Solo film-makers and time-lapse photographers need a motorized pan and tilt head that turns a camera smoothly on a tripod, steered from a phone or by keys on the head. It must hold its aim when it stops or loses power. Some will also take the panning half off and use it alone under heavy objects.

We make camera supports and sell them through dealers. We are a machining shop: tooling for the whole product may cost 25,000 euros, and two people assemble it with hand tools.

The tripod thread is 3/8-16. A camera mounts by 1/4-20, and anything put on the panning half by 1/4-20 or 3/8-16 (ISO 1222). The camera's plate must fit 38 mm, 45-degree dovetail clamps. Power comes from the NP-F550 packs that users own: 7.4 V, 2,200 mAh, 70.8 x 38.4 x 20.6 mm, slid on, with four notches and two contacts each. They charge in place by USB-C. A 2.5 mm socket fires the shutter. Use is indoors and in dry weather.

| Target | Value |
|---|---|
| Volume | 1,000 a year |
| Camera and lens | 4 kg, at up to 13 deg/s |
| Load on the panning half alone | 50 kg, centred and level |
| Rotation | endless on both axes, with 115 mm of room round the tilt axis for the camera |
| Balancing | centre of gravity 35 to 70 mm above the camera's base; 60 mm fore and aft |
| Play, each axis | 0.1 deg at most |
| Size with packs, without camera, its seat level | 145 x 250 x 290 mm at most |
| Mass with packs | 2.6 kg at most |
| Running time, balanced camera | 3 h |
| Cost of parts and labour | 300 euros, for a shop price near 900 |

---

**Two axes that turn without end**

A balanced camera asks almost nothing of the tilt drive, but users will not always balance it. My load case is 4 kg acting at the camera seat with both balancing slides at their far ends. The seat is then 60 mm along and 77 mm below the tilt axis, a lever of 98 mm: 39.2 N x 0.098 m = 3.8 N m. Bracket and rail add about 0.2, so the joint must give 4.0 N m at 13 deg/s.

Endless rotation raises the question of power. A pack below the pan axis would need slip rings, which cost money and wear; one shared pack in the turning part would need a lead and plugs along the arm, as the panning half comes off. I give each axis its own pack, motor, radio and keys instead, and no cable crosses a joint. The two axes can then be one module built twice. It costs a second set of boards and a 95 g pack, but 2,000 like modules share fixtures, moulds and spares, which the 300 euros needs, and the pan module works alone.

A module stands on its output disc, so when panning its whole case turns. A cranked arm carries the second module on its side, with the camera over the pan axis. A yoke with a second pivot would be stiffer. But the single side already reaches 162 mm from the pan axis, and 68 mm of camera room plus some 20 mm of pivot would use up the 250 mm.

The tilt axis lies 199 mm above the base. The highest thing under a camera is the pan module's lock knob, at 70 mm, which leaves 128 mm of radius.

**Four newton metres from a small motor**

The largest motor that lies inside a slim case is a round NEMA 14 stepper, 36.5 across and 20 long, with 0.1 N m. It lies on its side in a corner, with about 1 mm to the cover and to the shell, and so sets the case's depth.

Spur or planetary gears would waste less of its torque but would need a brake to hold the aim. A single-start worm of module 0.75 and 10 mm pitch diameter has a lead angle of 4.3 degrees. With friction of 0.15 the friction angle is 9 degrees, so it locks without power. Its efficiency from rest is about 32%. On a 48-tooth wheel alone, even the motor's full torque gives only 0.1 x 48 x 0.32 = 1.5 N m: too little. A first stage of 10 to 40 teeth makes the ratio 192. At 13 deg/s the motor then makes 416 rpm, where I count on 75% of its torque. With 8% lost in the spur gears and bearings, the output is 0.075 x 192 x 0.29 = 4.2 N m.

At 4.0 N m the wheel pushes the worm endways with 4,000 / 18 = 222 N. Of two 624 bearings back to back at one end, one takes all of that; a 684 only steadies the other end. So small a bearing should take no more than a quarter of its static rating endways, here about 0.12 kN. This is a miss: bearings with more thrust capacity must replace them. The worm is 42CrMo4; its hardening and polishing aren't in the model yet and must be specified. The throated bronze wheel is bought, which saves a special hob.

Play depends on the worm's centre distance, and machining alone won't hold it closely enough. So worm, bearings and motor sit on one milled carrier that swings on a dowel. A set screw in the case wall brings the worm home and is backed off an eighth of a turn: 0.056 mm at the screw, 0.02 mm at the mesh. That is 0.015 mm on the flanks, or 0.05 degrees. The motor moves with the carrier, so the spur mesh stays as it was set.

**Fifty kilograms through two thin bearings**

Two 6804 bearings, centres 11 mm apart, carry the spindle. The camera hangs 96 mm outside the cover, so the outer bearing sees 39.2 x 117 / 11 = 417 N, well under its static rating of about 2.3 kN. A slewing bearing would be stiffer but would cost too much of the budget.

Under 50 kg the load runs from a lip in the housing through the outer rings and their spacer to the lower bearing, and from there to the spindle's shoulder. The lip is 1 mm thick and overhangs 2 mm. Even with all 490 N at its edge it bends at 58 MPa, which 6061-T6 takes easily. The inner spacer is 0.04 mm shorter than the outer, so drawing the worm wheel down preloads the pair. The spindle is stainless, because the tripod thread is cut in it.

**Arm, bracket and balancing**

The arm is milled from 6061. Camera weight at 147 mm gives 5.8 N m in its upright part. The 11.5 x 11 mm core between its bevels alone would carry that at 25 MPa, so stiffness matters more than strength; I estimate a lean of a quarter of a degree, steady as the head pans. Each end is a dovetail in a module's shell. An M6 lock screw through the arm pushes it out against the flanks, and its tip stands 2.2 mm deep in the shell, so the arm can't slide off until the knob has been backed off more than two turns.

For height, a wedge-shaped upright runs in a guide block on the tilt disc, with 46 mm of travel. For fore and aft, the camera plate runs 70 mm along a rail. The plate has the same 38 mm dovetail on all four sides, so it fits other clamps either way round. Four like knobs on bought hexagon screws clamp the arm's two ends and the two slides.

**A metal case that lets the radio out**

A die-casting tool for the case would take most of the 25,000 euros, and zinc would add more than the 270 g I have in hand. Housing, cover and shell are therefore milled from 6061 and anodised. Flat parts such as the motor plate and the retainers are laser-cut. The tooling money goes into small moulds without slides.

The most useful of these makes the side panel. It is polycarbonate, so the antenna behind it can radiate and the pack's contact pins are held clear of the metal. It also carries keypad, light guide and key board, so all of these go onto the module as one unit. The pack sinks 8 mm into the end of the case, which saves that much height.

**Building and servicing it**

Output bearings go into the housing from below. Then come the main board, the carrier with its motor, the wheel, and the spindle pressed up through it. The play is set while the case is open. Latch, battery seat and side panel follow; the leads of seat and panel end in plugs. Shell and cover close the case with four long M3 screws, and the disc goes on last. Taking out those four screws frees the shell and opens the case again; the cover comes off only after the disc.

**What holds and what doesn't yet**

- Volume: not shown; no process here needs more than 1,000 heads a year, but the milling and assembly hours must still be worked out.
- 4 kg at 13 deg/s: missed until the worm's thrust bearings are changed, then to be tested. At the far ends of both slides I calculate 4.2 N m against 4.0, and that margin is gone once the worm's friction passes 0.16.
- 50 kg centred: to be tested. The lip holds by the sum above, but the lower bearing under 490 N endways and the shell's 3 mm roof, on which the load stands, still need a load test.
- 115 mm of room: met, with 128 mm.
- Endless rotation: met with the pan module's stud stowed and no shutter or charging lead plugged in, which endless turning would wind up. With the stud raised and both slides at their ends, the plate's knob passes it by only 0.8 mm, and under 4 kg the arm's lean takes about 147 x 0.0044 = 0.6 mm of that; this setting is to be tested, and the arm made taller if they touch.
- Balancing: met, with 31 to 77 mm in height and 70 mm along.
- Play: 0.05 degrees by calculation; to be tested, as the wheel's runout and the spur gears' own play add to it.
- Smooth turning: to be tested with a camera; a full step is 1.8 / 192 = 0.009 degrees.
- Holding without power: to be tested under vibration. It fails if friction drops below 0.07; the motor would then need a brake.
- Size: met with the rail level, with 128 x 222 x 259 mm at the worst setting of the slides. Tilted on its side, the bracket reaches further out.
- Mass: met, with 2.33 kg.
- Running time: to be tested. The windings take 2 x 0.94² x 2.1 = 3.7 W, and about 1 W goes elsewhere; a 16.3 Wh pack then lasts 3.5 h.
- Cost: not costed, nor are the five moulds against the 25,000 euros; both need quotes before release. The repeated module, the bought wheel and motor, the laser-cut plates and the missing encoder serve it.

Some weak spots stay open. Without an encoder, a stalled motor loses its position unnoticed; the buyer must say whether that will do, or an encoder goes in. Without a slip clutch, a knock on the camera goes straight into the worm wheel; that tooth load must be worked out, and a clutch added if it is too high. I estimate 270 to 370 MPa on its flanks at 3 N m, thus 310 to 430 at 4.0, so wear with an unbalanced camera needs a test. The pack's notches and contacts must be measured on real packs before the seat's mould is cut.

design.py (build123d, millimetres) builds the pieces and their assembly, and ends with product, the parts list, where each made piece names the folder of its shop programs. Part 1 of 3:

FILE: design.py
"""Motorized pan and tilt camera head: two like worm-driven modules, a cranked arm and a sliding camera bracket."""
import functools
import math

from build123d import *


# A module stands on its disc: z is its axis and is 0 at the cover's face, the keys look to -x, the battery to -y.
# ---- case
case_w, case_l, case_r, battery_end_r = 85, 95, 11.5, 9
cover_t, cover_bevel = 2.5, 1.6
seam_z, top_z, shell_bevel = 41, 52.5, 0.6
seam_break, edge_break = 0.2, 0.4
case_screws = [(-35.5, 39), (35.5, 39), (-24, -33), (24, -33)]
case_screw_l = 45
dowels, dowel_d, dowel_l = [(-18, -33), (18, -33)], 3, 8
room_x, room_y, floor_z, room_r = 39.5, 45.5, 10.5, 5
corner_x, corner_y = 32.4, 35.5  # screw posts beside the motor
post_x0, post_x1, post_y, post_r = 14.5, 27.5, -28.5, 1.5  # screw posts behind the battery
shelf_x, shelf_y, shelf_z = 31, 19.5, 20.5  # seat of the worm carrier
well_x, well_r = -7, 3.5  # opening in the floor for the motor
side_end, side_post_r, side_nose_r, side_gap = -30, 7, 2.4, 0.1  # the plastic side panel wraps both corners
gate_y, gate_tab = 14, (1.8, 4, 3)  # a tab inside the panel takes the mould's gate, so that no scar lies on a seam
shell_roof_z, shell_room_y, shell_boss_r, shell_block = 49.5, (-27.5, 33), 11, (21, 14)
clear = {2: 2.2, 2.5: 2.9, 3: 3.4, 4: 4.5, 6: 6.6}
pitch = {2: 0.4, 2.5: 0.45, 3: 0.5, 4: 0.7, 6: 1}
sunk_head = 2.24  # ISO 10642 head, in screw diameters
quarter_d, quarter_p, three_eighths_d, three_eighths_p = 6.35, 1.27, 9.525, 1.5875  # 1/4-20 and 3/8-16 UNC, ISO 1222

# ---- output
disc_d, disc_proud, disc_gap = 58, 4.5, 0.3
disc_step_d, disc_top = 56, 2
disc_end_gap = 0.5  # between rim and cover: room for the bearings' width tolerance and their give under load
nose_d, flange_d, flange_z = 16, 34, (-0.5, 3.5)
disc_pcd, tripod_depth = 27, 9.5
main_bearing, bearing_z = (20, 32, 7, 23.8), (6.5, 17.5)  # 6804: bore, outside, width, inner ring
journal_d, main_seat_d = main_bearing[0] + 0.01, main_bearing[1] - 0.01  # k5 and M6
bearing_top = bearing_z[1] + main_bearing[2]
spacer_z = bearing_z[0] + main_bearing[2]
shoulder_d, journal_top, spindle_top = 23, 24.2, 31.5
boss_d, boss_top, boss_bevel, lip_d = 37, 25.5, 1.2, 28  # the bevel clears the worm
ring_nip, preload = 0.3, 0.04  # a clamped stack stands so proud of its seat; the inner spacer is so much shorter than the outer
sheet_t = 1.52
ring_d, ring_flat, ring_room_d = 47, 20.3, 47.6
ring_screws = [(20 * math.cos(math.radians(a)), 20 * math.sin(math.radians(a))) for a in (30, 150, 270)]

# ---- drive: 10 to 40, then a single-start worm on 48 throated teeth, 192 to 1 in all; both meshes run in PAO grease with PTFE, NLGI 2
worm_module, wheel_teeth, wheel_w, wheel_outer_r, worm_pitch_d = 0.75, 48, 6, 19.1, 10
wheel_r = worm_module * wheel_teeth / 2
worm_x, worm_z, worm_half, worm_neck_d = wheel_r + worm_pitch_d / 2, 28.8, 6.5, 7.8
worm_lead, lead_angle = math.pi * worm_module, math.degrees(math.atan(worm_module / worm_pitch_d))
worm_tip_d, worm_root_d = worm_pitch_d + 2 * worm_module, worm_pitch_d - 2.5 * worm_module
pressure_angle, wheel_backlash, spur_backlash = 20, 0.02, 0.05
worm_gap = worm_lead / 2 - 2.5 * worm_module * math.tan(math.radians(pressure_angle))
wheel_bore, key_size, key_l, key_depths = 12, 4, 8, (2.5, 1.8)  # DIN 6885 key, and its depth in shaft and hub
wheel_cap_d, wheel_cap_t, wheel_screw_l = 20, 1.9, 10
far_bearing, far_y, shim = (4, 13, 5, 6.9), -22.5, (10, 13, 0.2)  # two 624 back to back, preloaded by the nut across a shim between their outer rings
near_bearing, near_y = (4, 9, 4, 5.6), 8.5  # 684
worm_ends, worm_shoulders, worm_flat = (-27, 20.3), (6.5, 5.4), 1.6
spur_module, pinion_teeth, gear_teeth = 0.5, 10, 40
gear_y, gear_w, gear_hub_d, set_screw_y, pinion_w = 17, 3.5, 9, 15, 5
spur_centres, motor_angle = spur_module * (pinion_teeth + gear_teeth) / 2, 34
motor_x = worm_x - spur_centres * math.cos(math.radians(motor_angle))
motor_z = worm_z - spur_centres * math.sin(math.radians(motor_angle))
motor_y, motor_d, motor_l, pilot_d, pilot_h, shaft_d = 24, 36.5, 20, 16, 1.5, 3.5  # round NEMA 14
motor_holes, ear_angle, ear_w, ear_t = 43.85, -40, 7, 3  # its two M3 ears
motor_plate_t, motor_plate_half, shaft_l = 3.04, (21, 18.3), motor_y - gear_y
plate_dowel, plate_dowel_out = (2, 6), 16  # on the line of centres, beyond the worm: with the motor's pilot it fixes the spur mesh
carrier_x, carrier_h, carrier_r, carrier_end = 39, 20, 4.8, motor_y - motor_plate_t
post_face_y, worm_pass_d, wheel_room = far_y + ring_nip, 11.7, 0.6
far_post, near_post_x = (11.5, -11.1), 17
spine_x, carrier_hole_d, gear_room_x = 35, 4, 34
carrier_screws, carrier_pivot = [(spine_x, -12), (spine_x, 3.5)], (spine_x, 10)
plate_screw_x, plate_screws_z, retainer_dx, retainer = 36.5, (24, 33), 9, (24, 14, 10)
adjuster_y, adjuster_d = -18, 2.5  # swings the carrier on its dowel: run in until the worm bottoms, then backed off an eighth of a turn

# ---- keys, lamps and sockets
panel_z, panel_y, panel_w, panel_r, panel_depth = 22, (-31.4, 16.2), 16, 5.5, 1.5
key_w, key_r, key_gap, key_sunk = 10.2, 2.6, 0.2, 0.5
arrow_y, power_y = (-28.2, -7.6), (0, 13.1)
key_places = [arrow_y[0] + (arrow_y[1] - arrow_y[0]) / 4, arrow_y[1] - (arrow_y[1] - arrow_y[0]) / 4, sum(power_y) / 2]
lamp_w, lamp_step = 1.6, 4.9
lamps = [(21.6, -lamp_step, 3.4), (21.6, 0, 3.4), (21.6, lamp_step, 3.4), (28.5, 0, 6.6)]  # place along, across, length
keypad_y, keypad_w, keypad_rim, keypad_web, switch_h = (-30.5, 15.5), 16, 1.2, 0.5, 2.5
keypad_squeeze, plunger_gap, lamp_gap = 0.4, 0.25, 0.1
guide_y, guide_w, guide_t = (20.3, 30.4), 16, 1.5  # flange of the light guide
board_t, key_board_x, key_board_y, key_board_z = 1.6, -36, (-36, 31.5), (13.5, 37)
key_screws_y, key_plug = (-33, 18), (-2, 34.2)
key_boss_d, key_pilot_d, key_pilot_depth, key_screw_l = 4.2, 1.6, 5.2, 8  # the panel's bosses set the switches' distance from the keys
antenna_y, antenna_z, antenna_t = (-29, -14), (31, 37), 0.3
key_bracket_t, key_bracket_y, key_bracket_z, key_foot_y, key_foot_x = 1.9, (-36.5, 21.5), (17, 27), (-12, 12), -22.5
key_foot_screws, key_foot_holes = [(-27.5, -7), (-27.5, 7)], (3.2, 6.5, 3)  # hole, counterbore, its depth
standoff_h, standoffs = 5, [(-28.5, 41.5), (-23.5, -22), (10, -25)]
board_z = floor_z + standoff_h
board_x, board_y, board_tab, board_gap, board_slide = (-32, -5.5), (-25, 45), (13.5, -36.5), 0.8, 3.2
jack_x, jack_nose_d, jack_proud, jack_up = -21.5, 5, 1, 2.5
usb_x, usb_size, usb_window = -11.5, (8.94, 7.35, 3.26), (9.6, 3.9, 1.5)  # USB-C receptacle
usb_y, usb_well = 46.3, (13, 7, 1)  # room for the plug's moulding
motor_plug, battery_plug, lead_plug, sensor_plug = (-26, 19), (-28.5, -14.5), (-22.5, -4), (-29, -21.3)

# ---- battery
pack_l, pack_w, pack_h, pack_x, pack_r = 70.8, 38.4, 20.6, -36, 10.5  # NP-F550
pack_groove = (6, 2.5)
bay_y, rebate, rebate_inset, rebate_r = -37, 0.6, 0.5, 1.6  # the shell is rebated over the bay, which leaves the pack 0.35 a side
pack_z, seat_z = (cover_t + seam_z + rebate) / 2, (cover_t + seam_z) / 2
seat_t, seat_w, lug_gap = 2.5, 38.2, 0.25
lug_w, lug_h, lug_l, foot_w, foot_h, pack_slide = 33, 1.8, 5.8, 30, 3.7, 6.5  # four NP-F notches: the pack is dropped on and slid home
seat_hooks, hook_l, hook_t, seat_screws_x = (-22, 24), 5, 1.9, (-19.5, 19.5)
shut_off = 3  # degrees; the windows under the hooks lean so far, as steel shuts on steel there
seat_boss_d, seat_boss_h, seat_screw_well = 7.6, 1.5, (5.3, 2.7)  # pilots round the screws; their seats end short of the case screws' holes
pin_d, pin_l, pin_dz, pin_up, socket_d = 2.58, 6, 15, 2, 2.5  # cross-slit pins, sprung in the pack's sockets
pin_collar, pin_slit, solder_hole_d, seat_wall = (5, 1.8), (0.4, 5.5), 1, 1.2
sensor_d, sensor_l = 3, 4  # thermistor against the pack's base
latch_x, latch_w, latch_h, latch_travel, latch_gap = (35, 40.4), 12, 1.8, 2.1, 0.2
latch_flange, latch_spring = (17, 5), (3.2, 0.35, 9.1, 13)  # spring: outside, wire, fitted, free
latch_mid, latch_cores = sum(latch_x) / 2, 7.6
gate_relief_d, gate_relief = 3.6, 1.2  # a groove in the latch's pocket stands so far off the flange, clear of the vestige of its gate
thumb_x, thumb_h = (41.8, 45.5), 4.2  # the latch's button, beyond the pack's path

# ---- stud: 1/4 over 3/8, pushed down and turned clockwise to stow, so that tightening drives its pin into the notch
stud_steps, stud_sunk = (4.6, 4.4), 0.8  # 9 proud in all; its body lies under the shell's face, so that a mate clamps on the shell
step_sunk = 0.3  # so does the 3/8 step in the upper notch, which leaves the 1/4 thread out as far as ISO 1222 asks
stud_body_d, stud_body_l, stud_pin = 9.6, 4.3, (2.5, 14, 2.1)  # pin: size, length, depth
stud_z, stud_travel, stud_turn = top_z - stud_sunk, sum(stud_steps), 35
sleeve_d, sleeve_foot_d, sleeve_bore, sleeve_z, sleeve_floor = 15, 16.6, 9.7, 34.2, 0.8
bayonet_w, bayonet_l, bayonet_floor = 2.6, 3.7, 2.5
stud_spring = (8, 0.45, stud_z - stud_body_l - sleeve_z - sleeve_floor, 15)

# The arm, the guide block and the bracket are built about the point where the tilt axis leaves the cover.
reach, tilt_z = 96, 199  # rail and knob swing clear of the pan module at every setting
# ---- arm
mount_y, mount_floor, mount_gap, dimple, dimple_d = 39, 45, 0.2, 2.2, 6.2
arm_nose, nose_gap = 10, 0.3  # straight flanks run on past the lock screw and take the moment; the round end stays free
arm_t, arm_end_w, arm_w, arm_land = 11, 31.5, 21.5, 1
arm_face = mount_floor + mount_gap
arm_knee_z, arm_slope, arm_r = -76.5, 37.5, 22
arm_waist, arm_waist_r = 15, 10
arm_sole_z = disc_proud + arm_face - tilt_z  # the foot is the head over again
arm_foot_y = mount_y - reach
arm_heel_y = arm_face - (arm_knee_z - arm_sole_z - arm_t) / math.tan(math.radians(arm_slope))
arm_bevel, arm_bevel_from, arm_run_out = 1.6, 26, 15
dovetail_half = arm_end_w / 2 + arm_land + mount_gap
mouth_half = 10.3

# ---- guide block and bracket
flank = 30
upright_y, upright_w, upright_face_w, upright_top, upright_crown = (-15.7, -5), 24.5, 15.5, 31, 30
flank_end_z, flank_run_out, flank_run_angle = -52.5, 7, 55
block_l, block_flange_y, block_front_y, block_face_w, block_r = 46, -8.7, -18.6, 18, 4.5
block_screws = [(x, z) for x in (-17, 17) for z in (-18.5, 18.5)]
block_gap, block_break, block_bevel, spot_face_d = 0.3, 0.3, 1, 7.6
slot_w, height_range = 9, (-18, 28)
channel_w, channel_y, channel_past, channel_r = 15, -10.7, 10, 3.5
nut_d, nut_t, nut_boss = 18, 4, 4
knee_z, knee_back_z, knee_slope, knee_r = -60.5, -63.3, 40, 5
leg_t, lap_l, lap_t = 10, 24, 5  # the lap
tick_w = 0.36
height_zero, height_ticks, height_tick_from, height_tick_l = -51.5, (-1, 48), 0.6, (3.3, 3.8, 4.4)

# ---- rail and camera plate
rail_x, rail_w, rail_z, rail_h, rail_r = (-74.5, 22), 48, -79, 12, 6
rail_floor, rail_channel, rail_ledge, rail_lip, rail_lead = 4, 35, 7, 10, 0.6
rail_ticks, rail_tick_top, rail_tick_l = (-60, 10), 11.3, (2.7, 3.7, 5.2)
lap_screws = [(x, rail_w / 2 + y) for x in (-6, 6) for y in (6.5, 17.5)]
plate_x, plate_l, plate_t, plate_under, plate_r = -33, 45, 6, 13, 6
arca_w, arca_r, plate_sole, sole_bevel = 38, 6, 7.3, 0.5  # Arca-Swiss dovetail, 45 degrees; alike on all four sides
pad_t, pad_inset, pad_hole_d, under_break = 1, 2, 15, 0.3
slider_l, slider_w, slider_t, slider_r, slider_bevel = 35, 34.6, 3, 4, 0.6
slider_boss, slider_boss_l = 3.5, 16  # runs in the rail's slot
magnet_d, magnet_t, magnet_x, magnet_bond, magnet_seat = 6, 2, 12.5, 0.1, 2.2  # bonded 0.1 under their faces
screw_head_d, screw_head_h, screw_neck_d, screw_thread_l, screw_proud = 11, 2.5, 4.6, 5.5, 4  # ISO 1222 asks 4.3 to 4.7 above the seat, met as the pad gives

# ---- knobs
knob_d, knob_h, knob_hub_d, knob_hub_h, knob_bevel = 40, 8, 18, 2, 0.7
serration_module, serrations = 0.3, 131  # the finest hob
cap_d, cap_t, thrust_washer = 35.6, 0.76, (6.4, 14, 1)
cap_seat = knob_h - 0.8
knob_floor, knob_hole_d, head_flats, head_h, head_relief_d = 3, 6.4, 10, 4, 3.3  # pocket for an ISO 4017 M6 head
height_screw_l, arm_screw_l, plate_screw_l = 16, 18, 16
clamp_turns, plate_turns, arm_lock_turns = 9, 13, 14  # until the knob is off its thread
release_turns = 5.5  # until the plate's knob lets the camera plate go
plate_knob_z = -0.8
# The knob's screw jacks the plate up by the camera screw's head. It stands 4.9 deep in the plate, and so pins it to the slider for five turns.
screw_head_z = plate_knob_z - knob_floor + plate_screw_l

UP, DOWN = (Align.CENTER, Align.CENTER, Align.MIN), (Align.CENTER, Align.CENTER, Align.MAX)


def tan(degrees):
    return math.tan(math.radians(degrees))


def polar(r, degrees):
    return r * math.cos(math.radians(degrees)), r * math.sin(math.radians(degrees))


def circle_of(pcd, count=4, start=45):
    return [polar(pcd / 2, start + 360 * k / count) for k in range(count)]


def level(z):
    return Plane.XY.offset(z)


def across_y(y):
    """The sketch's x and y are the piece's x and z; it faces -y."""
    return Plane.XZ.offset(-y)


def across_x(x):
    """The sketch's x and y are the piece's y and z; it faces +x."""
    return Plane.YZ.offset(x)


def panel(x0, x1, y0, y1, r=0):
    """A rectangle between those bounds, as a face."""
    with BuildSketch(mode=Mode.PRIVATE) as s:
        with Locations(((x0 + x1) / 2, (y0 + y1) / 2)):
            RectangleRounded(abs(x1 - x0), abs(y1 - y0), r) if r else Rectangle(abs(x1 - x0), abs(y1 - y0))
    return s.sketch


def outline(points):
    """A face through (x, y) or (x, y, corner radius)."""
    with BuildSketch(mode=Mode.PRIVATE) as s:
        with BuildLine():
            Polyline(*[p[:2] for p in points], close=True)
        make_face()
        for p in points:
            if len(p) > 2:
                fillet(s.vertices().sort_by_distance((p[0], p[1], 0))[0], p[2])
    face = s.sketch.face()
    return face if face.normal_at().Z > 0 else -face


def turned(points):
    """The half section through (radius, z), ready to revolve about z."""
    return Plane.XZ * outline(points)


def rim(part, axis, at):
    """The outer edges of the flat faces that lie at that place along the axis."""
    faces = part.faces().filter_by(axis).filter_by_position(axis, at - 0.01, at + 0.01)
    return [e for f in faces for e in f.outer_wire().edges()]


def ticks(first, last, lengths):
    """Each millimetre's tick and its length: longer at fives and tens."""
    return [(k, lengths[(k % 5 == 0) + (k % 10 == 0)]) for k in range(first, last + 1)]


@functools.cache
def tick(length):
    """An engraved vee from the origin along +y, below z = 0."""
    half = tick_w / 2 + 0.05
    with BuildPart(mode=Mode.PRIVATE) as p:
        extrude(turned([(-half, 0.05), (0, -tick_w / 2), (half, 0.05)]), length, dir=(0, 1, 0))
    return p.part


def gear_face(module, teeth, backlash, helix=0):
    """Involute teeth, with a gap centred on +x."""
    r = module * teeth / 2 / math.cos(math.radians(helix))
    tip, root, base = r + module, r - 1.25 * module, r * math.cos(math.radians(pressure_angle))
    involute = lambda q: math.sqrt(max(q * q / base / base - 1, 0)) - math.acos(min(base / q, 1))
    half = lambda q: math.degrees(math.pi / 2 / teeth - backlash / 2 / r + involute(r) - involute(q))
    start = max(root, base)
    edges, step = [], 360 / teeth
    for k in range(teeth):
        a = (k + 0.5) * step
        for side in (-1, 1):
            edges.append(Edge.make_three_point_arc(*[polar(q, a + side * half(q)) for q in (start, (start + tip) / 2, tip)]))
            if root < start:
                edges.append(Edge.make_line(polar(root, a + side * half(start)), polar(start, a + side * half(start))))
        edges.append(Edge.make_three_point_arc(polar(tip, a - half(tip)), polar(tip, a), polar(tip, a + half(tip))))
        edges.append(Edge.make_three_point_arc(polar(root, a + half(start)), polar(root, a + step / 2), polar(root, a + step - half(start))))
    face = Face(Wire(edges))
    return face if face.normal_at().Z > 0 else -face


# ------------------------------------------------------------------ the module's case
def case_outline():
    x, y = case_w / 2, case_l / 2
    return outline([(-x, -y, battery_end_r), (x, -y, battery_end_r), (x, y, case_r), (-x, y, case_r)])


def side_room(gap=0):
    """What the side panel takes of the case, from the bay to the sockets' end."""
    return outline([(-case_w, bay_y), (-room_x, bay_y), (-room_x, room_y + gap, side_post_r), (side_end - gap, room_y + gap, side_nose_r), (side_end - gap, case_l), (-case_w, case_l)])


def battery_bay():
    return panel(-case_w, case_w, -case_l, bay_y)


def housing_room(shelf):
    """The pocket's outline, above the carrier's shelf or below it; it is open to the bay and to the side panel."""
    past = bay_y - 2 * room_r
    right = [(shelf_x, post_y, room_r), (shelf_x, shelf_y, post_r), (room_x, shelf_y, room_r)] if shelf else [(room_x, post_y, room_r)]
    return outline([(-case_w, past), (-post_x1, past), (-post_x1, post_y, post_r), (-post_x0, post_y, post_r), (-post_x0, past),
                    (post_x0, past), (post_x0, post_y, post_r), *right,
                    (room_x, corner_y, room_r), (corner_x, corner_y, post_r), (corner_x, room_y, room_r),
                    (-corner_x, room_y, room_r), (-corner_x, corner_y, post_r), (-case_w, corner_y)])


def motor_well():
    return outline([(well_x, shelf_y, well_r), (room_x, shelf_y, room_r), (room_x, corner_y, room_r), (corner_x, corner_y, post_r), (corner_x, room_y, room_r), (well_x, room_y, well_r)])


def key_outline(y, grow=0):
    return panel(y[0] - grow, y[1] + grow, panel_z - key_w / 2 - grow, panel_z + key_w / 2 + grow, key_r + grow)


def lamp_outlines(grow=0):
    return [panel(y - lamp_w / 2 - grow, y + lamp_w / 2 + grow, panel_z + dz - l / 2 - grow, panel_z + dz + l / 2 + grow, lamp_w / 2 + grow - 0.001) for y, dz, l in lamps]


def recess_outline(shrink=0):
    return panel(panel_y[0] + shrink, panel_y[1] - shrink, panel_z - panel_w / 2 + shrink, panel_z + panel_w / 2 - shrink, panel_r - shrink)


def usb_outline(w, h, r):
    z = board_z + board_t + usb_size[2] / 2
    return panel(usb_x - w / 2, usb_x + w / 2, z - h / 2, z + h / 2, r)


def latch_outline(width, grow=0):
    return panel(latch_x[0] - grow, latch_x[1] + grow, pack_z - width / 2 - grow, pack_z + width / 2 + grow, 1.5 + grow)


def latch_pocket():
    with BuildSketch(mode=Mode.PRIVATE) as s:
        add(latch_outline(latch_flange[0], latch_gap))
        with Locations((latch_mid, pack_z + latch_flange[0] / 2 + gate_relief - gate_relief_d / 2)):
            Circle(gate_relief_d / 2)
    return s.sketch


jack_z = board_z + board_t + jack_up
latch_floor_y = bay_y + latch_flange[1] + latch_travel
latch_spring_y = latch_floor_y - latch_spring[2]
ring_seat_z = bearing_z[0] + ring_nip
carrier_tap_depth, dowel_press_d, jack_hole_d = 11, dowel_d - 0.02, jack_nose_d + 0.6


def make_housing():
    with BuildPart() as p:
        extrude(level(cover_t) * case_outline(), seam_z - cover_t)
        chamfer(rim(p, Axis.Z, cover_t) + rim(p, Axis.Z, seam_z), seam_break)
        # battery bay, and the place of the side panel
        extrude(battery_bay(), top_z, mode=Mode.SUBTRACT)
        extrude(side_room(), top_z, mode=Mode.SUBTRACT)
        # room for the works, with the carrier's shelf and the bearing boss
        extrude(level(shelf_z) * housing_room(False), seam_z, mode=Mode.SUBTRACT)
        extrude(level(floor_z) * housing_room(True), seam_z, mode=Mode.SUBTRACT)
        with BuildPart() as boss:
            with Locations((0, 0, cover_t)):
                Cylinder(boss_d / 2, boss_top - cover_t, align=UP)
            chamfer(rim(boss, Axis.Z, boss_top), boss_bevel)
        lead = main_seat_d / 2 + 0.3
        revolve(turned([(0, 0), (ring_room_d / 2, 0), (ring_room_d / 2, ring_seat_z), (lead, ring_seat_z), (main_seat_d / 2, ring_seat_z + 0.3),
                        (main_seat_d / 2, bearing_top), (lip_d / 2, bearing_top), (lip_d / 2, seam_z), (0, seam_z)]), Axis.Z, mode=Mode.SUBTRACT)
        extrude(motor_well(), floor_z, mode=Mode.SUBTRACT)
        # screw and dowel holes
        with Locations(*[(x, y, seam_z) for x, y in case_screws]):
            Hole(clear[3] / 2)
        with Locations(*[(x, y, seam_z) for x, y in dowels], (*carrier_pivot, shelf_z)):
            Cylinder(dowel_press_d / 2, dowel_l / 2 + 1, align=DOWN, mode=Mode.SUBTRACT)
        with Locations(*[(x, y, floor_z) for x, y in ring_screws + standoffs]):
            Cylinder(1.25, floor_z, align=DOWN, mode=Mode.SUBTRACT)
        with Locations(*[Location((x, y, cover_t), (180, 0, 0)) for x, y in key_foot_screws]):
            CounterBoreHole(key_foot_holes[0] / 2, key_foot_holes[1] / 2, key_foot_holes[2], floor_z)
        with Locations(*[(*q, shelf_z) for q in carrier_screws]):
            CounterBoreHole((3 - pitch[3]) / 2, 1.5, carrier_tap_depth, shelf_z)
        with Locations(across_x(room_x) * Pos(adjuster_y, worm_z)):
            Cylinder(adjuster_d / 2, case_w, align=UP, mode=Mode.SUBTRACT)
        # shutter and USB-C sockets
        with Locations(across_y(room_y) * Pos(jack_x, jack_z)):
            Cylinder(jack_hole_d / 2, case_r, align=DOWN, mode=Mode.SUBTRACT)
        extrude(across_y(room_y) * usb_outline(*usb_window), -case_r, mode=Mode.SUBTRACT)
        extrude(across_y(case_l / 2) * usb_outline(*usb_well[:2], 2.5), usb_well[2], mode=Mode.SUBTRACT)
        # latch pocket and the battery seat's screws
        extrude(across_y(latch_floor_y) * latch_pocket(), case_r, mode=Mode.SUBTRACT)
        with Locations(*[across_y(post_y) * Pos(x, pack_z) for x in seat_screws_x]):
            Cylinder(1.25, case_r, align=UP, mode=Mode.SUBTRACT)
        with Locations(*[across_y(bay_y) * Pos(x, pack_z) for x in seat_screws_x]):
            Cylinder(seat_boss_d / 2 + 0.1, seat_boss_h, align=DOWN, mode=Mode.SUBTRACT)
    return p.part


seat_y, wall_x = bay_y - seat_t, pack_x - 0.1
pin_y, pin_x, draft = seat_y - pin_up, wall_x - seat_wall - pin_collar[1], 0.75
pin_places = [pack_z - pin_dz, pack_z + pin_dz]


def side_outline():
    """All that the side panel takes of the case. Its battery corner has a channel for the contact pins' leads."""
    corner = outline([(-case_w, bay_y), (-room_x, bay_y), (pin_x, bay_y - 1.5), (pin_x, pin_y), (wall_x, pin_y - 0.05), (wall_x, -case_l), (-case_w, -case_l)])
    with BuildSketch(mode=Mode.PRIVATE) as s:
        add([side_room(side_gap), corner])
    return s.sketch


def side_holes():
    """Pilots for the key board's screws, and blind pockets for the contact pins' collars."""
    with BuildPart(mode=Mode.PRIVATE) as p:
        with Locations(*[across_x(key_board_x) * Pos(y, panel_z) for y in key_screws_y]):
            Cylinder(key_pilot_d / 2, key_pilot_depth, align=DOWN)
        with Locations(*[across_x(pin_x) * Pos(pin_y, z) for z in pin_places]):
            Cylinder(pin_collar[0] / 2 + 0.05, wall_x - pin_x, align=UP)
    return p.part


def make_side_panel():
    """Plastic, so that the radio gets out and the battery's pins have no metal near them."""
    with BuildPart() as p:
        extrude(level(cover_t) * case_outline(), seam_z - cover_t)
        chamfer(rim(p, Axis.Z, cover_t) + rim(p, Axis.Z, seam_z), seam_break)
        extrude(side_outline(), top_z, mode=Mode.INTERSECT)
        extrude(across_x(side_end) * panel(-case_l, case_l, cover_t, seam_z), -case_w / 2, taper=0.5, mode=Mode.INTERSECT)
        # key recess, key openings and lamp windows
        loft([across_x(-case_w / 2) * recess_outline(), across_x(-case_w / 2 + panel_depth) * recess_outline(panel_depth)], mode=Mode.SUBTRACT)
        for opening in (key_outline(arrow_y, key_gap), key_outline(power_y, key_gap), *lamp_outlines()):
            extrude(across_x(-room_x) * opening, -case_r, mode=Mode.SUBTRACT)
        # the gate's tab, and bosses for the key board
        with Locations((gate_tab[0] / 2 - room_x, gate_y, seam_z)):
            Box(*gate_tab, align=DOWN)
        with Locations(*[across_x(key_board_x) * Pos(y, panel_z) for y in key_screws_y]):
            Cone(key_boss_d / 2, key_boss_d / 2 - 0.05, key_board_x + room_x, align=DOWN)
        add(side_holes(), mode=Mode.SUBTRACT)
    return p.part


def make_cover():
    with BuildPart() as p:
        extrude(case_outline(), cover_t)
        chamfer(rim(p, Axis.Z, 0), cover_bevel)
        Hole(disc_step_d / 2 + disc_gap, cover_t * 2)
        with Locations(*[Location((x, y, 0), (180, 0, 0)) for x, y in case_screws]):
            CounterSinkHole(clear[3] / 2, 3 * sunk_head / 2, counter_sink_angle=90)
    return p.part


def shell_room():
    (x, y), (y0, y1) = shell_block, shell_room_y
    return outline([(-room_x, y0, room_r), (room_x, y0, room_r), (room_x, y1, room_r), (x, y1, room_r), (x, y, room_r), (shell_boss_r, y, room_r - 0.1),
                    (shell_boss_r, -shell_boss_r, shell_boss_r - 0.1), (-shell_boss_r, -shell_boss_r, shell_boss_r - 0.1),
                    (-shell_boss_r, y, room_r - 0.1), (-x, y, room_r), (-x, y1, room_r), (-room_x, y1, room_r)])


def shell_rebate():
    return outline([(pack_x - rebate_inset, bay_y - rebate_inset, rebate_r), (pack_x - rebate_inset, -case_l), (case_w, -case_l), (case_w, bay_y - rebate_inset)])


shell_tap_depth, dowel_slip_d = case_screw_l + 1 - seam_z, dowel_d + 0.03
dovetail_end_y = mount_y - arm_nose - nose_gap


def make_shell():
    mouth_z = mount_floor + dovetail_half - mouth_half
    half = [(0, mount_floor), (dovetail_half, mount_floor), (mouth_half, mouth_z), (mouth_half, top_z + 1), (0, top_z + 1)]
    with BuildPart() as p:
        extrude(level(seam_z) * case_outline(), top_z - seam_z)
        chamfer(rim(p, Axis.Z, top_z), shell_bevel)
        chamfer(rim(p, Axis.Z, seam_z), seam_break)
        extrude(shell_room(), shell_roof_z, mode=Mode.SUBTRACT)
        extrude(shell_rebate(), seam_z + rebate, mode=Mode.SUBTRACT)
        # dovetail for the arm, with a dimple for the tip of its lock screw
        revolve(Pos(0, dovetail_end_y) * turned(half), Axis((0, dovetail_end_y, 0), (0, 0, 1)), -180, mode=Mode.SUBTRACT)
        extrude(across_y(dovetail_end_y) * outline(half[1:-1] + [(-x, z) for x, z in half[-2:0:-1]]), -case_l / 2, mode=Mode.SUBTRACT)
        with Locations((0, mount_y, mount_floor)):
            Cylinder(dimple_d / 2, dimple, align=DOWN, mode=Mode.SUBTRACT)
        # seat of the stud's sleeve, screw and dowel holes
        with Locations((0, 0, top_z)):
            Hole(sleeve_d / 2)
        with Locations(*[(x, y, seam_z) for x, y in case_screws]):
            Cylinder(1.5, shell_tap_depth, align=UP, mode=Mode.SUBTRACT)
        with Locations(*[(x, y, seam_z) for x, y in dowels]):
            Cylinder(dowel_slip_d / 2, dowel_l / 2 + 1, align=UP, mode=Mode.SUBTRACT)
    return p.part


# ------------------------------------------------------------------ the output
disc_section = [(nose_d / 2 + 0.3, -disc_proud), (disc_d / 2 - edge_break, -disc_proud), (disc_d / 2, -disc_proud + edge_break), (disc_d / 2, -disc_end_gap),
                (disc_step_d / 2, -disc_end_gap), (disc_step_d / 2, disc_top - 0.3), (disc_step_d / 2 - 0.3, disc_top),
                (flange_d / 2 + 0.5, disc_top), (flange_d / 2 + 0.2, disc_top - 0.3), (flange_d / 2 + 0.2, flange_z[0]),
                (nose_d / 2 + 0.5, flange_z[0]), (nose_d / 2, flange_z[0] - 0.5), (nose_d / 2, -disc_proud + 0.3)]


def make_disc():
    with BuildPart() as p:
        revolve(turned(disc_section), Axis.Z)
        with Locations(*[Location((x, y, -disc_proud), (180, 0, 0)) for x, y in circle_of(disc_pcd, start=0)]):
            CounterSinkHole(clear[3] / 2, 3 * sunk_head / 2, counter_sink_angle=90)
        with Locations(*[(x, y, disc_top) for x, y in block_screws]):
            Hole(2)
    return p.part


nose_z, nose_r, journal_r = -disc_proud + 0.1, nose_d / 2 - 0.015, journal_d / 2
spindle_nose = [(nose_r - 0.3, nose_z), (nose_r, nose_z + 0.3), (nose_r, flange_z[0]), (flange_d / 2 - 0.5, flange_z[0]), (flange_d / 2, flange_z[0] + 0.5)]
wheel_seat_r = wheel_bore / 2 - 0.005
spindle_journal = [(flange_d / 2, flange_z[1] - 0.3), (flange_d / 2 - 0.3, flange_z[1]), (shoulder_d / 2, flange_z[1]), (shoulder_d / 2, bearing_z[0]), (journal_r, bearing_z[0]),
                   (journal_r, journal_top - 0.5), (journal_r - 0.5, journal_top), (wheel_seat_r, journal_top), (wheel_seat_r, spindle_top - 0.5), (wheel_seat_r - 0.5, spindle_top)]
wheel_tap_depth, key_z, key_floor = 9, spindle_top - key_l, wheel_bore / 2 - key_depths[0]


def keyseat():
    """Seen along y; it is open at the spindle's end."""
    return panel(-key_size / 2, key_size / 2, key_z, spindle_top + key_size, key_size / 2 - 0.001)


def make_spindle():
    with BuildPart() as p:
        revolve(turned([(0, nose_z), *spindle_nose, *spindle_journal, (0, spindle_top)]), Axis.Z)
        with Locations(Location((0, 0, nose_z), (180, 0, 0))):
            CounterSinkHole(three_eighths_d / 2, three_eighths_d / 2 + 0.3, tripod_depth, 90)  # tripod thread, 3/8-16 UNC
        with Locations(*[(x, y, flange_z[0]) for x, y in circle_of(disc_pcd, start=0)]):
            Cylinder(1.5, flange_z[1] - flange_z[0], align=UP, mode=Mode.SUBTRACT)
        with Locations((0, 0, spindle_top)):
            Cylinder(1.5, wheel_tap_depth, align=DOWN, mode=Mode.SUBTRACT)
        extrude(across_y(key_floor) * keyseat(), -journal_d, mode=Mode.SUBTRACT)
    return p.part


def make_wheel_key():  # DIN 6885 A
    with BuildPart() as p:
        with BuildSketch(across_y(key_floor)):
            with Locations((0, key_z + key_l / 2)):
                SlotOverall(key_l, key_size, rotation=90)
        extrude(amount=-key_size)
    return p.part


def make_wheel_cap():
    """Draws the wheel down on the bearings' inner rings."""
    with BuildPart() as p:
        Cylinder(wheel_cap_d / 2, wheel_cap_t, align=UP)
        with Locations((0, 0, wheel_cap_t)):
            CounterSinkHole(clear[3] / 2, 3 * sunk_head / 2, counter_sink_angle=90)
    return p.part


def ring(bore, outside, height):
    with BuildPart() as p:
        Cylinder(outside / 2, height, align=UP)
        Hole(bore / 2)
    return p.part


spacer_h = bearing_z[1] - spacer_z
inner_spacer, outer_spacer = (main_bearing[0] + 0.1, shoulder_d + 0.5), (lip_d + 0.5, main_bearing[1] - 0.2)
collar_d, collar_inset, spacer_lead = outer_spacer[0] - 0.6, 0.6, 0.5  # the collar keeps the inner spacer in line until the spindle is in
inner_spacer_h = spacer_h - preload


def make_inner_spacer():
    with BuildPart() as p:
        Cylinder(inner_spacer[1] / 2, inner_spacer_h, align=UP)
        with Locations((0, 0, collar_inset)):
            Cylinder(collar_d / 2, inner_spacer_h - 2 * collar_inset, align=UP)
        Hole(inner_spacer[0] / 2)
        chamfer(p.edges().filter_by(GeomType.CIRCLE).sort_by(SortBy.RADIUS)[:2], spacer_lead)
    return p.part


def make_outer_spacer():
    return ring(*outer_spacer, spacer_h)


def make_bearing_ring():
    with BuildPart() as p:
        with BuildSketch():
            Circle(ring_d / 2)
            add(panel(-ring_d, ring_d, ring_flat, ring_d), mode=Mode.SUBTRACT)
            Circle(lip_d / 2, mode=Mode.SUBTRACT)
            with Locations(*ring_screws):
                Circle(clear[2.5] / 2, mode=Mode.SUBTRACT)
        extrude(amount=sheet_t)
    return p.part


# ------------------------------------------------------------------ the drive
wheel_z, wheel_hub_d = (worm_z - wheel_w / 2, worm_z + wheel_w / 2), shoulder_d


def wheel_gap(h):
    """The gap on +x that the worm rolls out of the wheel, so far above the worm's axis."""
    def flank(u, side):
        # u: from the worm's axis toward the wheel's. A point of the thread touches when its normal meets the pitch point.
        q, rise = math.hypot(u, h), worm_lead / 2 / math.pi
        along = rise * math.atan2(h, u) + side * (worm_lead / 4 + wheel_backlash / 2 + (worm_pitch_d / 2 - q) * tan(pressure_angle))
        y = (u - worm_pitch_d / 2) / (rise * h / q ** 2 + side * tan(pressure_angle) * u / q)
        return Vector(worm_x - u, y, worm_z + h).rotate(Axis.Z, math.degrees((along - y) / wheel_r))

    root, tip = math.sqrt((worm_tip_d / 2 + worm_module / 4) ** 2 - h * h), worm_x - wheel_outer_r - 0.05
    left, right = ([flank(u, side) for u in (root, (root + tip) / 2, tip)] for side in (-1, 1))
    floor = [Vector(worm_x - root, q.Y, q.Z) for q in (right[0], left[0])]
    return Face(Wire([Edge.make_three_point_arc(*left), Edge.make_line(left[2], right[2]), Edge.make_three_point_arc(*right[::-1]),
                      *Wire.make_polygon([right[0], *floor, left[0]], close=False).edges()]))


def make_worm_wheel():
    """A stock wheel, throated so that the worm bears along a line."""
    with BuildPart(mode=Mode.PRIVATE) as gap:
        loft([wheel_gap(k * (wheel_w / 4 + 0.05)) for k in range(-2, 3)])
    with BuildPart() as p:
        with Locations((0, 0, worm_z)):
            Cylinder(wheel_outer_r, wheel_w)
            Torus(worm_x, worm_pitch_d / 2 - worm_module, mode=Mode.SUBTRACT)
        with PolarLocations(0, wheel_teeth):
            add(gap.part, mode=Mode.SUBTRACT)
        with Locations((0, 0, bearing_top)):
            Cylinder(wheel_hub_d / 2, wheel_z[0] - bearing_top, align=UP)
            Hole(wheel_bore / 2 + 0.005)
        extrude(panel(-key_size / 2, key_size / 2, 0, wheel_bore / 2 + key_depths[1]), seam_z, mode=Mode.SUBTRACT)
    return p.part


thrust_places = [far_y, far_y + far_bearing[2] + shim[2]]
worm_seat = thrust_places[1] + far_bearing[2]
worm_slope = (worm_tip_d - worm_neck_d) / 2
worm_tail = [(1.5, worm_ends[0]), (2, worm_ends[0] + 0.5), (2, worm_seat), (worm_shoulders[0] / 2, worm_seat), (worm_shoulders[0] / 2, -worm_half - worm_slope - 2),
             (worm_neck_d / 2, -worm_half - worm_slope - 1.35), (worm_neck_d / 2, -worm_half - worm_slope / 2), (worm_tip_d / 2, -worm_half + worm_slope / 2)]
worm_head = [(worm_tip_d / 2, worm_half - worm_slope / 2), (worm_neck_d / 2, worm_half + worm_slope / 2), (worm_neck_d / 2, near_y - 0.8), (worm_shoulders[1] / 2, near_y - 0.8),
             (worm_shoulders[1] / 2, near_y), (2, near_y), (2, worm_ends[1] - 0.3), (1.7, worm_ends[1])]
worm_flat_l = 4


def make_worm():
    """Along its own z, which lies along the module's y; a thread stands on -x at z = 0."""
    r0, r1 = worm_root_d / 2, worm_tip_d / 2 + 0.1
    wide = worm_gap / 2 + (r1 - r0) * tan(pressure_angle)
    groove = turned([(r0, -worm_gap / 2), (r1, -wide), (r1, wide), (r0, worm_gap / 2)])
    with BuildPart(mode=Mode.PRIVATE) as turn:
        sweep(groove, Edge.make_helix(worm_lead, worm_lead, r0), is_frenet=True)
    with BuildPart() as p:
        revolve(turned([(0, worm_ends[0]), *worm_tail, *worm_head, (0, worm_ends[1])]), Axis.Z)
        for k in range(-4, 4):
            add(Pos(0, 0, k * worm_lead) * turn.part, mode=Mode.SUBTRACT)
        extrude(level(set_screw_y - worm_flat_l / 2) * panel(-3, 3, -3, -worm_flat), worm_flat_l, mode=Mode.SUBTRACT)
    return p.part


gear_collar = (near_y + near_bearing[2], worm_shoulders[1])
gear_bore = 4.02


def make_gear():
    with BuildPart() as p:
        extrude(level(gear_y) * gear_face(spur_module, gear_teeth, spur_backlash), gear_w)
        revolve(turned([(0, gear_collar[0]), (gear_collar[1] / 2, gear_collar[0]), (gear_collar[1] / 2, gear_collar[0] + 0.5), (gear_hub_d / 2, gear_collar[0] + 0.5),
                        (gear_hub_d / 2, gear_y), (0, gear_y)]), Axis.Z)
        with Locations((0, 0, gear_y)):
            Hole(gear_bore / 2)
        with Locations(across_y(0) * Pos(0, set_screw_y)):
            Cylinder(1.25, gear_hub_d, align=UP, mode=Mode.SUBTRACT)
    return p.part


def carrier_outline():
    near_end, r = near_y + near_bearing[2], wheel_outer_r + wheel_room
    beside = lambda along: math.sqrt(r * r - along * along)  # both posts are cut back round the wheel
    return outline([(carrier_x, post_face_y), (carrier_x, carrier_end), (gear_room_x, carrier_end), (gear_room_x, near_end, carrier_r), (near_post_x, near_end),
                    (near_post_x, beside(near_post_x)), (beside(near_y), near_y), (shelf_x, near_y, carrier_r), (shelf_x, far_post[1], carrier_r),
                    (beside(far_post[1]), far_post[1]), (far_post[0], -beside(far_post[0])), (far_post[0], post_face_y)])


plate_tap_depth, retainer_tap_depth, near_seat_d = 6, 5, near_bearing[1] - 0.01
plate_dowel_x, plate_dowel_z = worm_x + polar(plate_dowel_out, motor_angle)[0], worm_z + polar(plate_dowel_out, motor_angle)[1]
plate_dowel_hole, plate_dowel_depth = plate_dowel[0] + 0.02, plate_dowel[1] - motor_plate_t + 1


def make_worm_carrier():
    with BuildPart() as p:
        extrude(level(shelf_z) * carrier_outline(), carrier_h)
        with Locations(across_y(post_face_y) * Pos(worm_x, worm_z)):
            Cylinder(far_bearing[1] / 2, worm_seat - post_face_y, align=DOWN, mode=Mode.SUBTRACT)
            Cylinder(worm_pass_d / 2, -post_face_y, align=DOWN, mode=Mode.SUBTRACT)
            Cylinder(near_seat_d / 2, carrier_end - post_face_y, align=DOWN, mode=Mode.SUBTRACT)
            with GridLocations(2 * retainer_dx, 0, 2, 1):
                Cylinder(1.25, retainer_tap_depth, align=DOWN, mode=Mode.SUBTRACT)
        with Locations(*[across_y(carrier_end) * Pos(plate_screw_x, z) for z in plate_screws_z]):
            Cylinder(1.25, plate_tap_depth, align=UP, mode=Mode.SUBTRACT)
        with Locations(across_y(carrier_end) * Pos(plate_dowel_x, plate_dowel_z)):
            Cylinder(plate_dowel_hole / 2, plate_dowel_depth, align=UP, mode=Mode.SUBTRACT)
        with Locations(*[(*q, shelf_z) for q in carrier_screws]):
            Hole(carrier_hole_d / 2)
        with Locations((*carrier_pivot, shelf_z)):
            Cylinder(dowel_slip_d / 2, dowel_l / 2 + 1, align=UP, mode=Mode.SUBTRACT)
    return p.part


def make_worm_retainer():
    with BuildPart() as p:
        with BuildSketch():
            RectangleRounded(retainer[0], retainer[1], 3)
            Circle(retainer[2] / 2, mode=Mode.SUBTRACT)
            with GridLocations(2 * retainer_dx, 0, 2, 1):
                Circle(clear[2.5] / 2, mode=Mode.SUBTRACT)
        extrude(amount=sheet_t)
    return p.part


motor_screws, pilot_hole_d = circle_of(motor_holes, 2, ear_angle), pilot_d + 0.02
plate_screws = [(plate_screw_x - motor_x, z - motor_z) for z in plate_screws_z]
plate_dowel_at = (plate_dowel_x - motor_x, plate_dowel_z - motor_z)


def motor_plate_outline():
    (x, y), ear, foot = motor_plate_half, carrier_x - motor_x, shelf_z + 0.3 - motor_z
    return outline([(-x, y, 4), (-x, pilot_d / 2, 4), (0, -y, 4), (x, -y, 4), (x, foot, 1.5), (ear, foot, 1.5), (ear, y, 1.5)])


def make_motor_plate():
    with BuildPart() as p:
        extrude(motor_plate_outline(), motor_plate_t)
        Hole(pilot_hole_d / 2)
        with Locations(plate_dowel_at):
            Hole(plate_dowel_hole / 2)
        with Locations(*plate_screws):
            Hole(clear[2.5] / 2)
        with Locations(*[(x, y, motor_plate_t) for x, y in motor_screws]):
            CounterSinkHole(clear[3] / 2, 3 * sunk_head / 2, counter_sink_angle=90)
    return p.part


def make_motor():
    """Its face at z = 0, the shaft toward +z."""
    with BuildPart() as p:
        Cylinder(motor_d / 2, motor_l, align=DOWN)
        with BuildSketch():
            SlotCenterToCenter(motor_holes, ear_w, rotation=ear_angle)
        extrude(amount=-ear_t)
        Cylinder(pilot_d / 2, pilot_h, align=UP)
        with Locations((0, 0, pilot_h)):
            Cylinder(shaft_d / 2 + 0.05, motor_l, align=DOWN, mode=Mode.SUBTRACT)
        with Locations(*motor_screws):
            Hole(1.5)
    return p.part


def make_motor_shaft():
    """The motor comes with its pinion."""
    with BuildPart() as p:
        with Locations((0, 0, shaft_l)):
            Cylinder(shaft_d / 2, shaft_l + motor_l - pilot_h - 0.05, align=DOWN)
        extrude(level(shaft_l) * gear_face(spur_module, pinion_teeth, spur_backlash), -pinion_w)
    return p.part


# ------------------------------------------------------------------ keys, lamps and boards
def keypad_outline(shrink=0):
    return panel(keypad_y[0] + shrink, keypad_y[1] - shrink, panel_z - keypad_w / 2 + shrink, panel_z + keypad_w / 2 - shrink, 3 - shrink)


def make_keypad():
    top, split_y = -case_w / 2 + key_sunk, sum(arrow_y) / 2
    with BuildPart() as p:
        # rim, web and plungers
        extrude(across_x(-room_x) * keypad_outline(), key_board_x + room_x + keypad_squeeze)
        extrude(across_x(-room_x + keypad_web) * keypad_outline(keypad_rim), case_r, mode=Mode.SUBTRACT)
        with Locations(*[across_x(-room_x) * Pos(y, panel_z) for y in key_places]):
            Cylinder(1.5, key_board_x + room_x - switch_h - plunger_gap, align=UP)
        # keys
        for y in (arrow_y, power_y):
            extrude(across_x(top) * key_outline(y), -room_x - top)
        chamfer(rim(p, Axis.X, top), 0.4)
        extrude(across_x(top) * panel(split_y - 0.25, split_y + 0.25, 0, seam_z), 1, mode=Mode.SUBTRACT)
        with BuildSketch(across_x(top)):
            for y, way in zip(key_places, (180, 0)):
                with Locations((y, panel_z)):
                    RegularPolygon(2, 3, rotation=way)
            with Locations((key_places[2], panel_z)):
                Circle(2.1)
                Circle(1.5, mode=Mode.SUBTRACT)
                with Locations((0, 1.5)):
                    Rectangle(1.9, 2, mode=Mode.SUBTRACT)
                    Rectangle(0.6, 2.4)
        extrude(amount=0.15, mode=Mode.SUBTRACT)
    return p.part


def make_light_guide():
    with BuildPart() as p:
        extrude(across_x(-room_x) * panel(*guide_y, panel_z - guide_w / 2, panel_z + guide_w / 2, 1.5), guide_t)
        for peg in lamp_outlines(-lamp_gap):
            extrude(across_x(-room_x) * peg, room_x - case_w / 2)
    return p.part


def make_antenna():
    """Stuck to the inside of the side panel."""
    with BuildPart() as p:
        extrude(across_x(-room_x) * panel(*antenna_y, *antenna_z), antenna_t)
    return p.part


def key_board_outline():
    """Seen from the keys: its x is the module's -y, its y the module's z."""
    return panel(-key_board_y[1], -key_board_y[0], *key_board_z, 1.5)


def make_key_board():
    with BuildPart() as p:
        extrude(key_board_outline(), board_t)
        with Locations(*[(-y, panel_z) for y in key_screws_y]):
            Hole(clear[2] / 2)
    return p.part


key_bracket_x, key_bend_r = key_board_x + board_t, key_bracket_t

def make_key_bracket():
    x, t = key_bracket_x, key_bracket_t
    section = [(x, key_bracket_z[1]), (x, floor_z, key_bend_r + t), (key_foot_x, floor_z), (key_foot_x, floor_z + t), (x + t, floor_z + t, key_bend_r), (x + t, key_bracket_z[1])]
    with BuildPart() as p:
        extrude(across_y(key_foot_y[1]) * outline(section), key_foot_y[1] - key_foot_y[0])
        extrude(across_x(x) * panel(*key_bracket_y, *key_bracket_z, 2), t)
        with Locations(*[across_x(x + t) * Pos(y, panel_z) for y in key_screws_y]):
            CounterSinkHole(clear[2] / 2, 2 * sunk_head / 2, counter_sink_angle=90)
        with Locations(*[(*q, floor_z) for q in key_foot_screws]):
            Hole(1.25)
    return p.part


def main_board_outline():
    (x0, x1), (y0, y1), (tab_x, tab_y), r = board_x, board_y, board_tab, boss_d / 2 + board_gap
    with BuildSketch() as s:
        add(outline([(x0, y0, 1.5), (-tab_x, y0, 1), (-tab_x, tab_y, 1.5), (tab_x, tab_y, 1.5), (tab_x, 0), (x1, 0), (x1, y1, 1.5), (x0, y1, room_r)]))
        with Locations((0, board_slide / 2)):
            SlotCenterToCenter(board_slide, 2 * r, rotation=90, mode=Mode.SUBTRACT)
        fillet([s.vertices().sort_by_distance((*q, 0))[0] for q in ((tab_x, -tab_x), (x1, r))], 1)
    return s.sketch


def make_main_board():
    with BuildPart() as p:
        extrude(main_board_outline(), board_t)
        with Locations(*standoffs):
            Hole(1.35)
    return p.part


jack_body = (6, 10.5, 5)


def make_shutter_socket():
    with BuildPart() as p:
        with Locations((0, -jack_body[1] / 2)):
            Box(*jack_body, align=UP)
        with Locations(across_y(0) * Pos(0, jack_up)):
            Cylinder(jack_nose_d / 2, case_l / 2 + jack_proud - board_y[1], align=DOWN)
            Cylinder(1.3, 2 * jack_body[1] - 4, mode=Mode.SUBTRACT)
        chamfer(rim(p, Axis.Y, case_l / 2 + jack_proud - board_y[1]), 0.4)
    return p.part


def make_usb_socket():
    w, l, h = usb_size
    with BuildPart() as p:
        extrude(across_y(0) * panel(-w / 2, w / 2, 0, h, 1.2), l)
        extrude(across_y(0) * panel(0.3 - w / 2, w / 2 - 0.3, 0.35, h - 0.35, 0.9), l - 1, mode=Mode.SUBTRACT)
        extrude(across_y(-1) * panel(-3.35, 3.35, h / 2 - 0.35, h / 2 + 0.35), l - 1.5)
    return p.part


def connector(ways, step, depth, height):
    """A keyed socket with its plug in it: JST PH at 2 mm, SH at 1 mm."""
    length = (ways - 1) * step + {2: 3.9, 1: 3}[step]
    with BuildPart() as p:
        Box(depth, length, height - 1, align=UP)
        Box(depth - 1, length - 0.6, height, align=UP)
        with Locations((depth / 2 - 0.5, 0)):
            Box(1, length / 2, height - 0.5, align=UP)
    return p.part


# ------------------------------------------------------------------ battery seat
lip_y = (seat_y - lug_h - lug_gap, seat_y - foot_h + lug_gap)


def hook_outlines(inner, outer):
    """The four hooks from above, between those distances from the pack's middle."""
    return [panel(x - hook_l / 2, x + hook_l / 2, pack_z + side * inner, pack_z + side * outer) for x in seat_hooks for side in (-1, 1)]


def seat_windows():
    """Openings under the hooks' lips, through which the mould forms them."""
    return [extrude(across_y(lip_y[0]) * lip, lip_y[0] - bay_y, taper=-shut_off, mode=Mode.PRIVATE) for lip in hook_outlines(foot_w / 2 + lug_gap, lug_w / 2 + lug_gap)]


def make_battery_seat():
    z0, z1, end_x, post = seat_z - seat_w / 2, seat_z + seat_w / 2, wall_x - seat_wall, lug_w / 2 + lug_gap
    with BuildPart() as p:
        extrude(across_y(bay_y) * panel(end_x, case_w / 2, z0, z1), seat_t)
        extrude(case_outline(), top_z, mode=Mode.INTERSECT)
        # the end wall shuts the leads' channel and traps the pins' collars in the side panel
        extrude(across_y(seat_y) * panel(end_x, wall_x, z0, z1), pin_up - 0.15)
        with Locations(*[across_x(end_x) * Pos(pin_y, z) for z in pin_places]):
            Cylinder(pin_d / 2 + 0.05, seat_wall, align=UP, mode=Mode.SUBTRACT)
        extrude(across_y(bay_y) * panel(end_x, case_w, z0, z1), case_r, taper=0.5, mode=Mode.INTERSECT)
        for hook in hook_outlines(post, post + hook_t):
            extrude(across_y(seat_y) * hook, seat_y - lip_y[1], taper=draft)
        for lip in hook_outlines(foot_w / 2 + lug_gap, post + 1):
            extrude(across_y(lip_y[0]) * lip, lip_y[0] - lip_y[1])
        add(seat_windows(), mode=Mode.SUBTRACT)
        extrude(across_y(bay_y) * panel(latch_x[0] - latch_gap, case_w, pack_z - latch_w / 2 - latch_gap, pack_z + latch_w / 2 + latch_gap, 1), seat_t, mode=Mode.SUBTRACT)
        with Locations(across_y(seat_y) * Pos(0, pack_z)):
            Hole(sensor_d / 2 + 0.05)
        with Locations(*[across_y(seat_y) * Pos(x, pack_z) for x in seat_screws_x]):
            Cylinder(seat_boss_d / 2, seat_t + seat_boss_h, align=DOWN)
            Cone(seat_screw_well[0] / 2, seat_screw_well[0] / 2 + 0.05, seat_screw_well[1], align=DOWN, mode=Mode.SUBTRACT)
            Hole(clear[2.5] / 2)
    return p.part


pin_end = pin_collar[1] + seat_wall + pin_l
pin_section = [(0, 0), (pin_collar[0] / 2, 0), (pin_collar[0] / 2, pin_collar[1]), (pin_d / 2, pin_collar[1]), (pin_d / 2, pin_end - 0.5), (pin_d / 2 - 0.4, pin_end), (0, pin_end)]


def make_contact_pin():
    """Its lead is soldered into the hole across the collar before it goes into the panel."""
    with BuildPart() as p:
        revolve(turned(pin_section), Axis.Z)
        with Locations((0, 0, pin_end)):
            for angle in (0, 90):
                Box(pin_collar[0], *pin_slit, rotation=(0, 0, angle), align=DOWN, mode=Mode.SUBTRACT)
        with Locations(across_x(0) * Pos(0, pin_collar[1] / 2)):
            Hole(solder_hole_d / 2)
    return p.part


latch_under_y = bay_y - latch_travel - 0.1


def thumb_outline():
    return panel(latch_mid, thumb_x[1], pack_z - latch_w / 2 + 0.2, pack_z + latch_w / 2 - 0.2, 1)


def latch_holes():
    """The spring's seat, between two holes that core the latch out."""
    with BuildPart(mode=Mode.PRIVATE) as p:
        with BuildSketch(across_y(latch_spring_y)):
            with Locations((latch_mid, pack_z)):
                Circle(latch_spring[0] / 2 + 0.1)
                with GridLocations(0, latch_cores, 1, 2):
                    Circle(1)
        extrude(amount=-latch_spring[2], taper=-draft)
    return p.part


def make_battery_latch():
    top, thumb = seat_y - latch_h, seat_y - thumb_h
    with BuildPart() as p:
        extrude(across_y(bay_y) * latch_outline(latch_flange[0]), -latch_flange[1], taper=draft)
        extrude(across_y(bay_y) * latch_outline(latch_w), bay_y - top, taper=draft)
        # the catch's top runs on to the button
        extrude(across_y(latch_under_y) * thumb_outline(), latch_under_y - thumb, taper=draft)
        extrude(across_y(bay_y) * (thumb_outline() & latch_outline(latch_flange[0])), bay_y - latch_under_y)
        extrude(outline([(0, top), (thumb_x[0], top), (thumb_x[0] + 0.3, thumb), (0, thumb)]), seam_z, mode=Mode.SUBTRACT)
        add(latch_holes(), mode=Mode.SUBTRACT)
    return p.part


def coil(outside, wire, fitted, free):
    return ring(outside - 2 * wire, outside, fitted)


def make_latch_spring():
    return coil(*latch_spring)


def make_battery():
    z0, z1, top = pack_z - pack_w / 2, pack_z + pack_w / 2, seat_y - pack_h
    with BuildPart() as p:
        extrude(across_x(pack_x) * outline([(seat_y, z0), (seat_y, z1), (top, z1, pack_r), (top, z0, pack_r)]), pack_l)
        shoulders = lambda x: [e for e in rim(p, Axis.X, x) if e.center().Y < seat_y - foot_h - 1]
        chamfer(shoulders(pack_x), 0.4)
        fillet(shoulders(pack_x + pack_l), 4)
        groove = [(top - 1, pack_z - pack_groove[0] / 2 - 0.5), (top + pack_groove[1], pack_z - pack_groove[0] / 2 + 0.3, 0.6),
                  (top + pack_groove[1], pack_z + pack_groove[0] / 2 - 0.3, 0.6), (top - 1, pack_z + pack_groove[0] / 2 + 0.5)]
        extrude(across_x(pack_x) * outline(groove), pack_l, mode=Mode.SUBTRACT)
        # each notch takes a hook at its front, and has a lug that slides under the hook
        for x in seat_hooks:
            front, back = x - hook_l / 2 - pack_slide, x + hook_l / 2
            for side in (-1, 1):
                notch = lambda end, inner: panel(front, end, pack_z + side * inner, pack_z + side * pack_w)
                extrude(across_y(seat_y) * notch(back - lug_l, foot_w / 2), foot_h, mode=Mode.SUBTRACT)
                extrude(across_y(seat_y) * notch(back, lug_w / 2), foot_h, mode=Mode.SUBTRACT)
                extrude(across_y(seat_y - lug_h) * notch(back, foot_w / 2), foot_h - lug_h, mode=Mode.SUBTRACT)
        with Locations(*[across_x(pack_x) * Pos(pin_y, z) for z in pin_places]):
            Cylinder(socket_d / 2, pin_l + 0.5, align=UP, mode=Mode.SUBTRACT)
            Cone(socket_d / 2 + 0.3, socket_d / 2, 0.8, align=UP, mode=Mode.SUBTRACT)
    return p.part


# ------------------------------------------------------------------ the stud
stud_reliefs, stud_pin_hole = ((4.7, 1.1), (7.4, 1.5)), stud_pin[0] - 0.02
stud_step, stud_tip = stud_sunk + stud_steps[1], stud_sunk + stud_travel
stud_section = [(0, -stud_body_l), (stud_body_d / 2, -stud_body_l), (stud_body_d / 2, 0), (stud_reliefs[1][0] / 2, 0), (stud_reliefs[1][0] / 2, stud_reliefs[1][1]),
                (three_eighths_d / 2, stud_reliefs[1][1]), (three_eighths_d / 2, stud_step - 0.8), (three_eighths_d / 2 - 0.8, stud_step),
                (stud_reliefs[0][0] / 2, stud_step), (stud_reliefs[0][0] / 2, stud_step + stud_reliefs[0][1]), (quarter_d / 2, stud_step + stud_reliefs[0][1]),
                (quarter_d / 2, stud_tip - 0.7), (quarter_d / 2 - 0.7, stud_tip), (0, stud_tip)]


def make_stud():
    with BuildPart() as p:
        revolve(turned(stud_section), Axis.Z)
        with Locations(across_x(0) * Pos(0, -stud_pin[2])):
            Hole(stud_pin_hole / 2)
    return p.part


def make_stud_spring():
    return coil(*stud_spring)


sleeve_section = [(0, sleeve_z), (sleeve_foot_d / 2, sleeve_z), (sleeve_foot_d / 2, seam_z), (sleeve_d / 2 + 0.02, seam_z), (sleeve_d / 2 + 0.02, top_z - 0.5),
                  (sleeve_d / 2 - 0.2, top_z), (sleeve_bore / 2, top_z), (sleeve_bore / 2, sleeve_z + sleeve_floor), (0, sleeve_z + sleeve_floor)]
bayonet_top = stud_z - stud_pin[2] - (bayonet_w - stud_pin[0]) / 2
bayonet_notches = (stud_z - stud_pin[2] - stud_steps[1] - step_sunk, stud_z - stud_pin[2] - stud_travel)


def bayonet_outline():
    with BuildSketch(across_x(bayonet_floor)) as s:
        with Locations((0, (bayonet_top + bayonet_notches[1]) / 2)):
            SlotCenterToCenter(bayonet_top - bayonet_notches[1], bayonet_w, rotation=90)
        with Locations(*[(-bayonet_l / 2, z) for z in bayonet_notches]):
            SlotCenterToCenter(bayonet_l, bayonet_w)
    return s.sketch


def make_stud_sleeve():
    with BuildPart() as p:
        revolve(turned(sleeve_section), Axis.Z)
        for angle in (0, 180):
            extrude(Rot(0, 0, angle) * bayonet_outline(), sleeve_d, mode=Mode.SUBTRACT)
    return p.part


# ------------------------------------------------------------------ the arm
def arm_line(depth, start, end):
    """The line that lies so deep under the arm's inner face, from z = start on the head to y = end on the foot, as (y, z, radius)."""
    upper, lower = depth * tan((90 - arm_slope) / 2), depth * tan(arm_slope / 2)
    z = arm_sole_z + arm_t - depth
    return [(arm_face + depth, start), (arm_face + depth, arm_knee_z - upper, arm_r + depth), (arm_heel_y + lower, z, arm_r + depth), (end, z)]
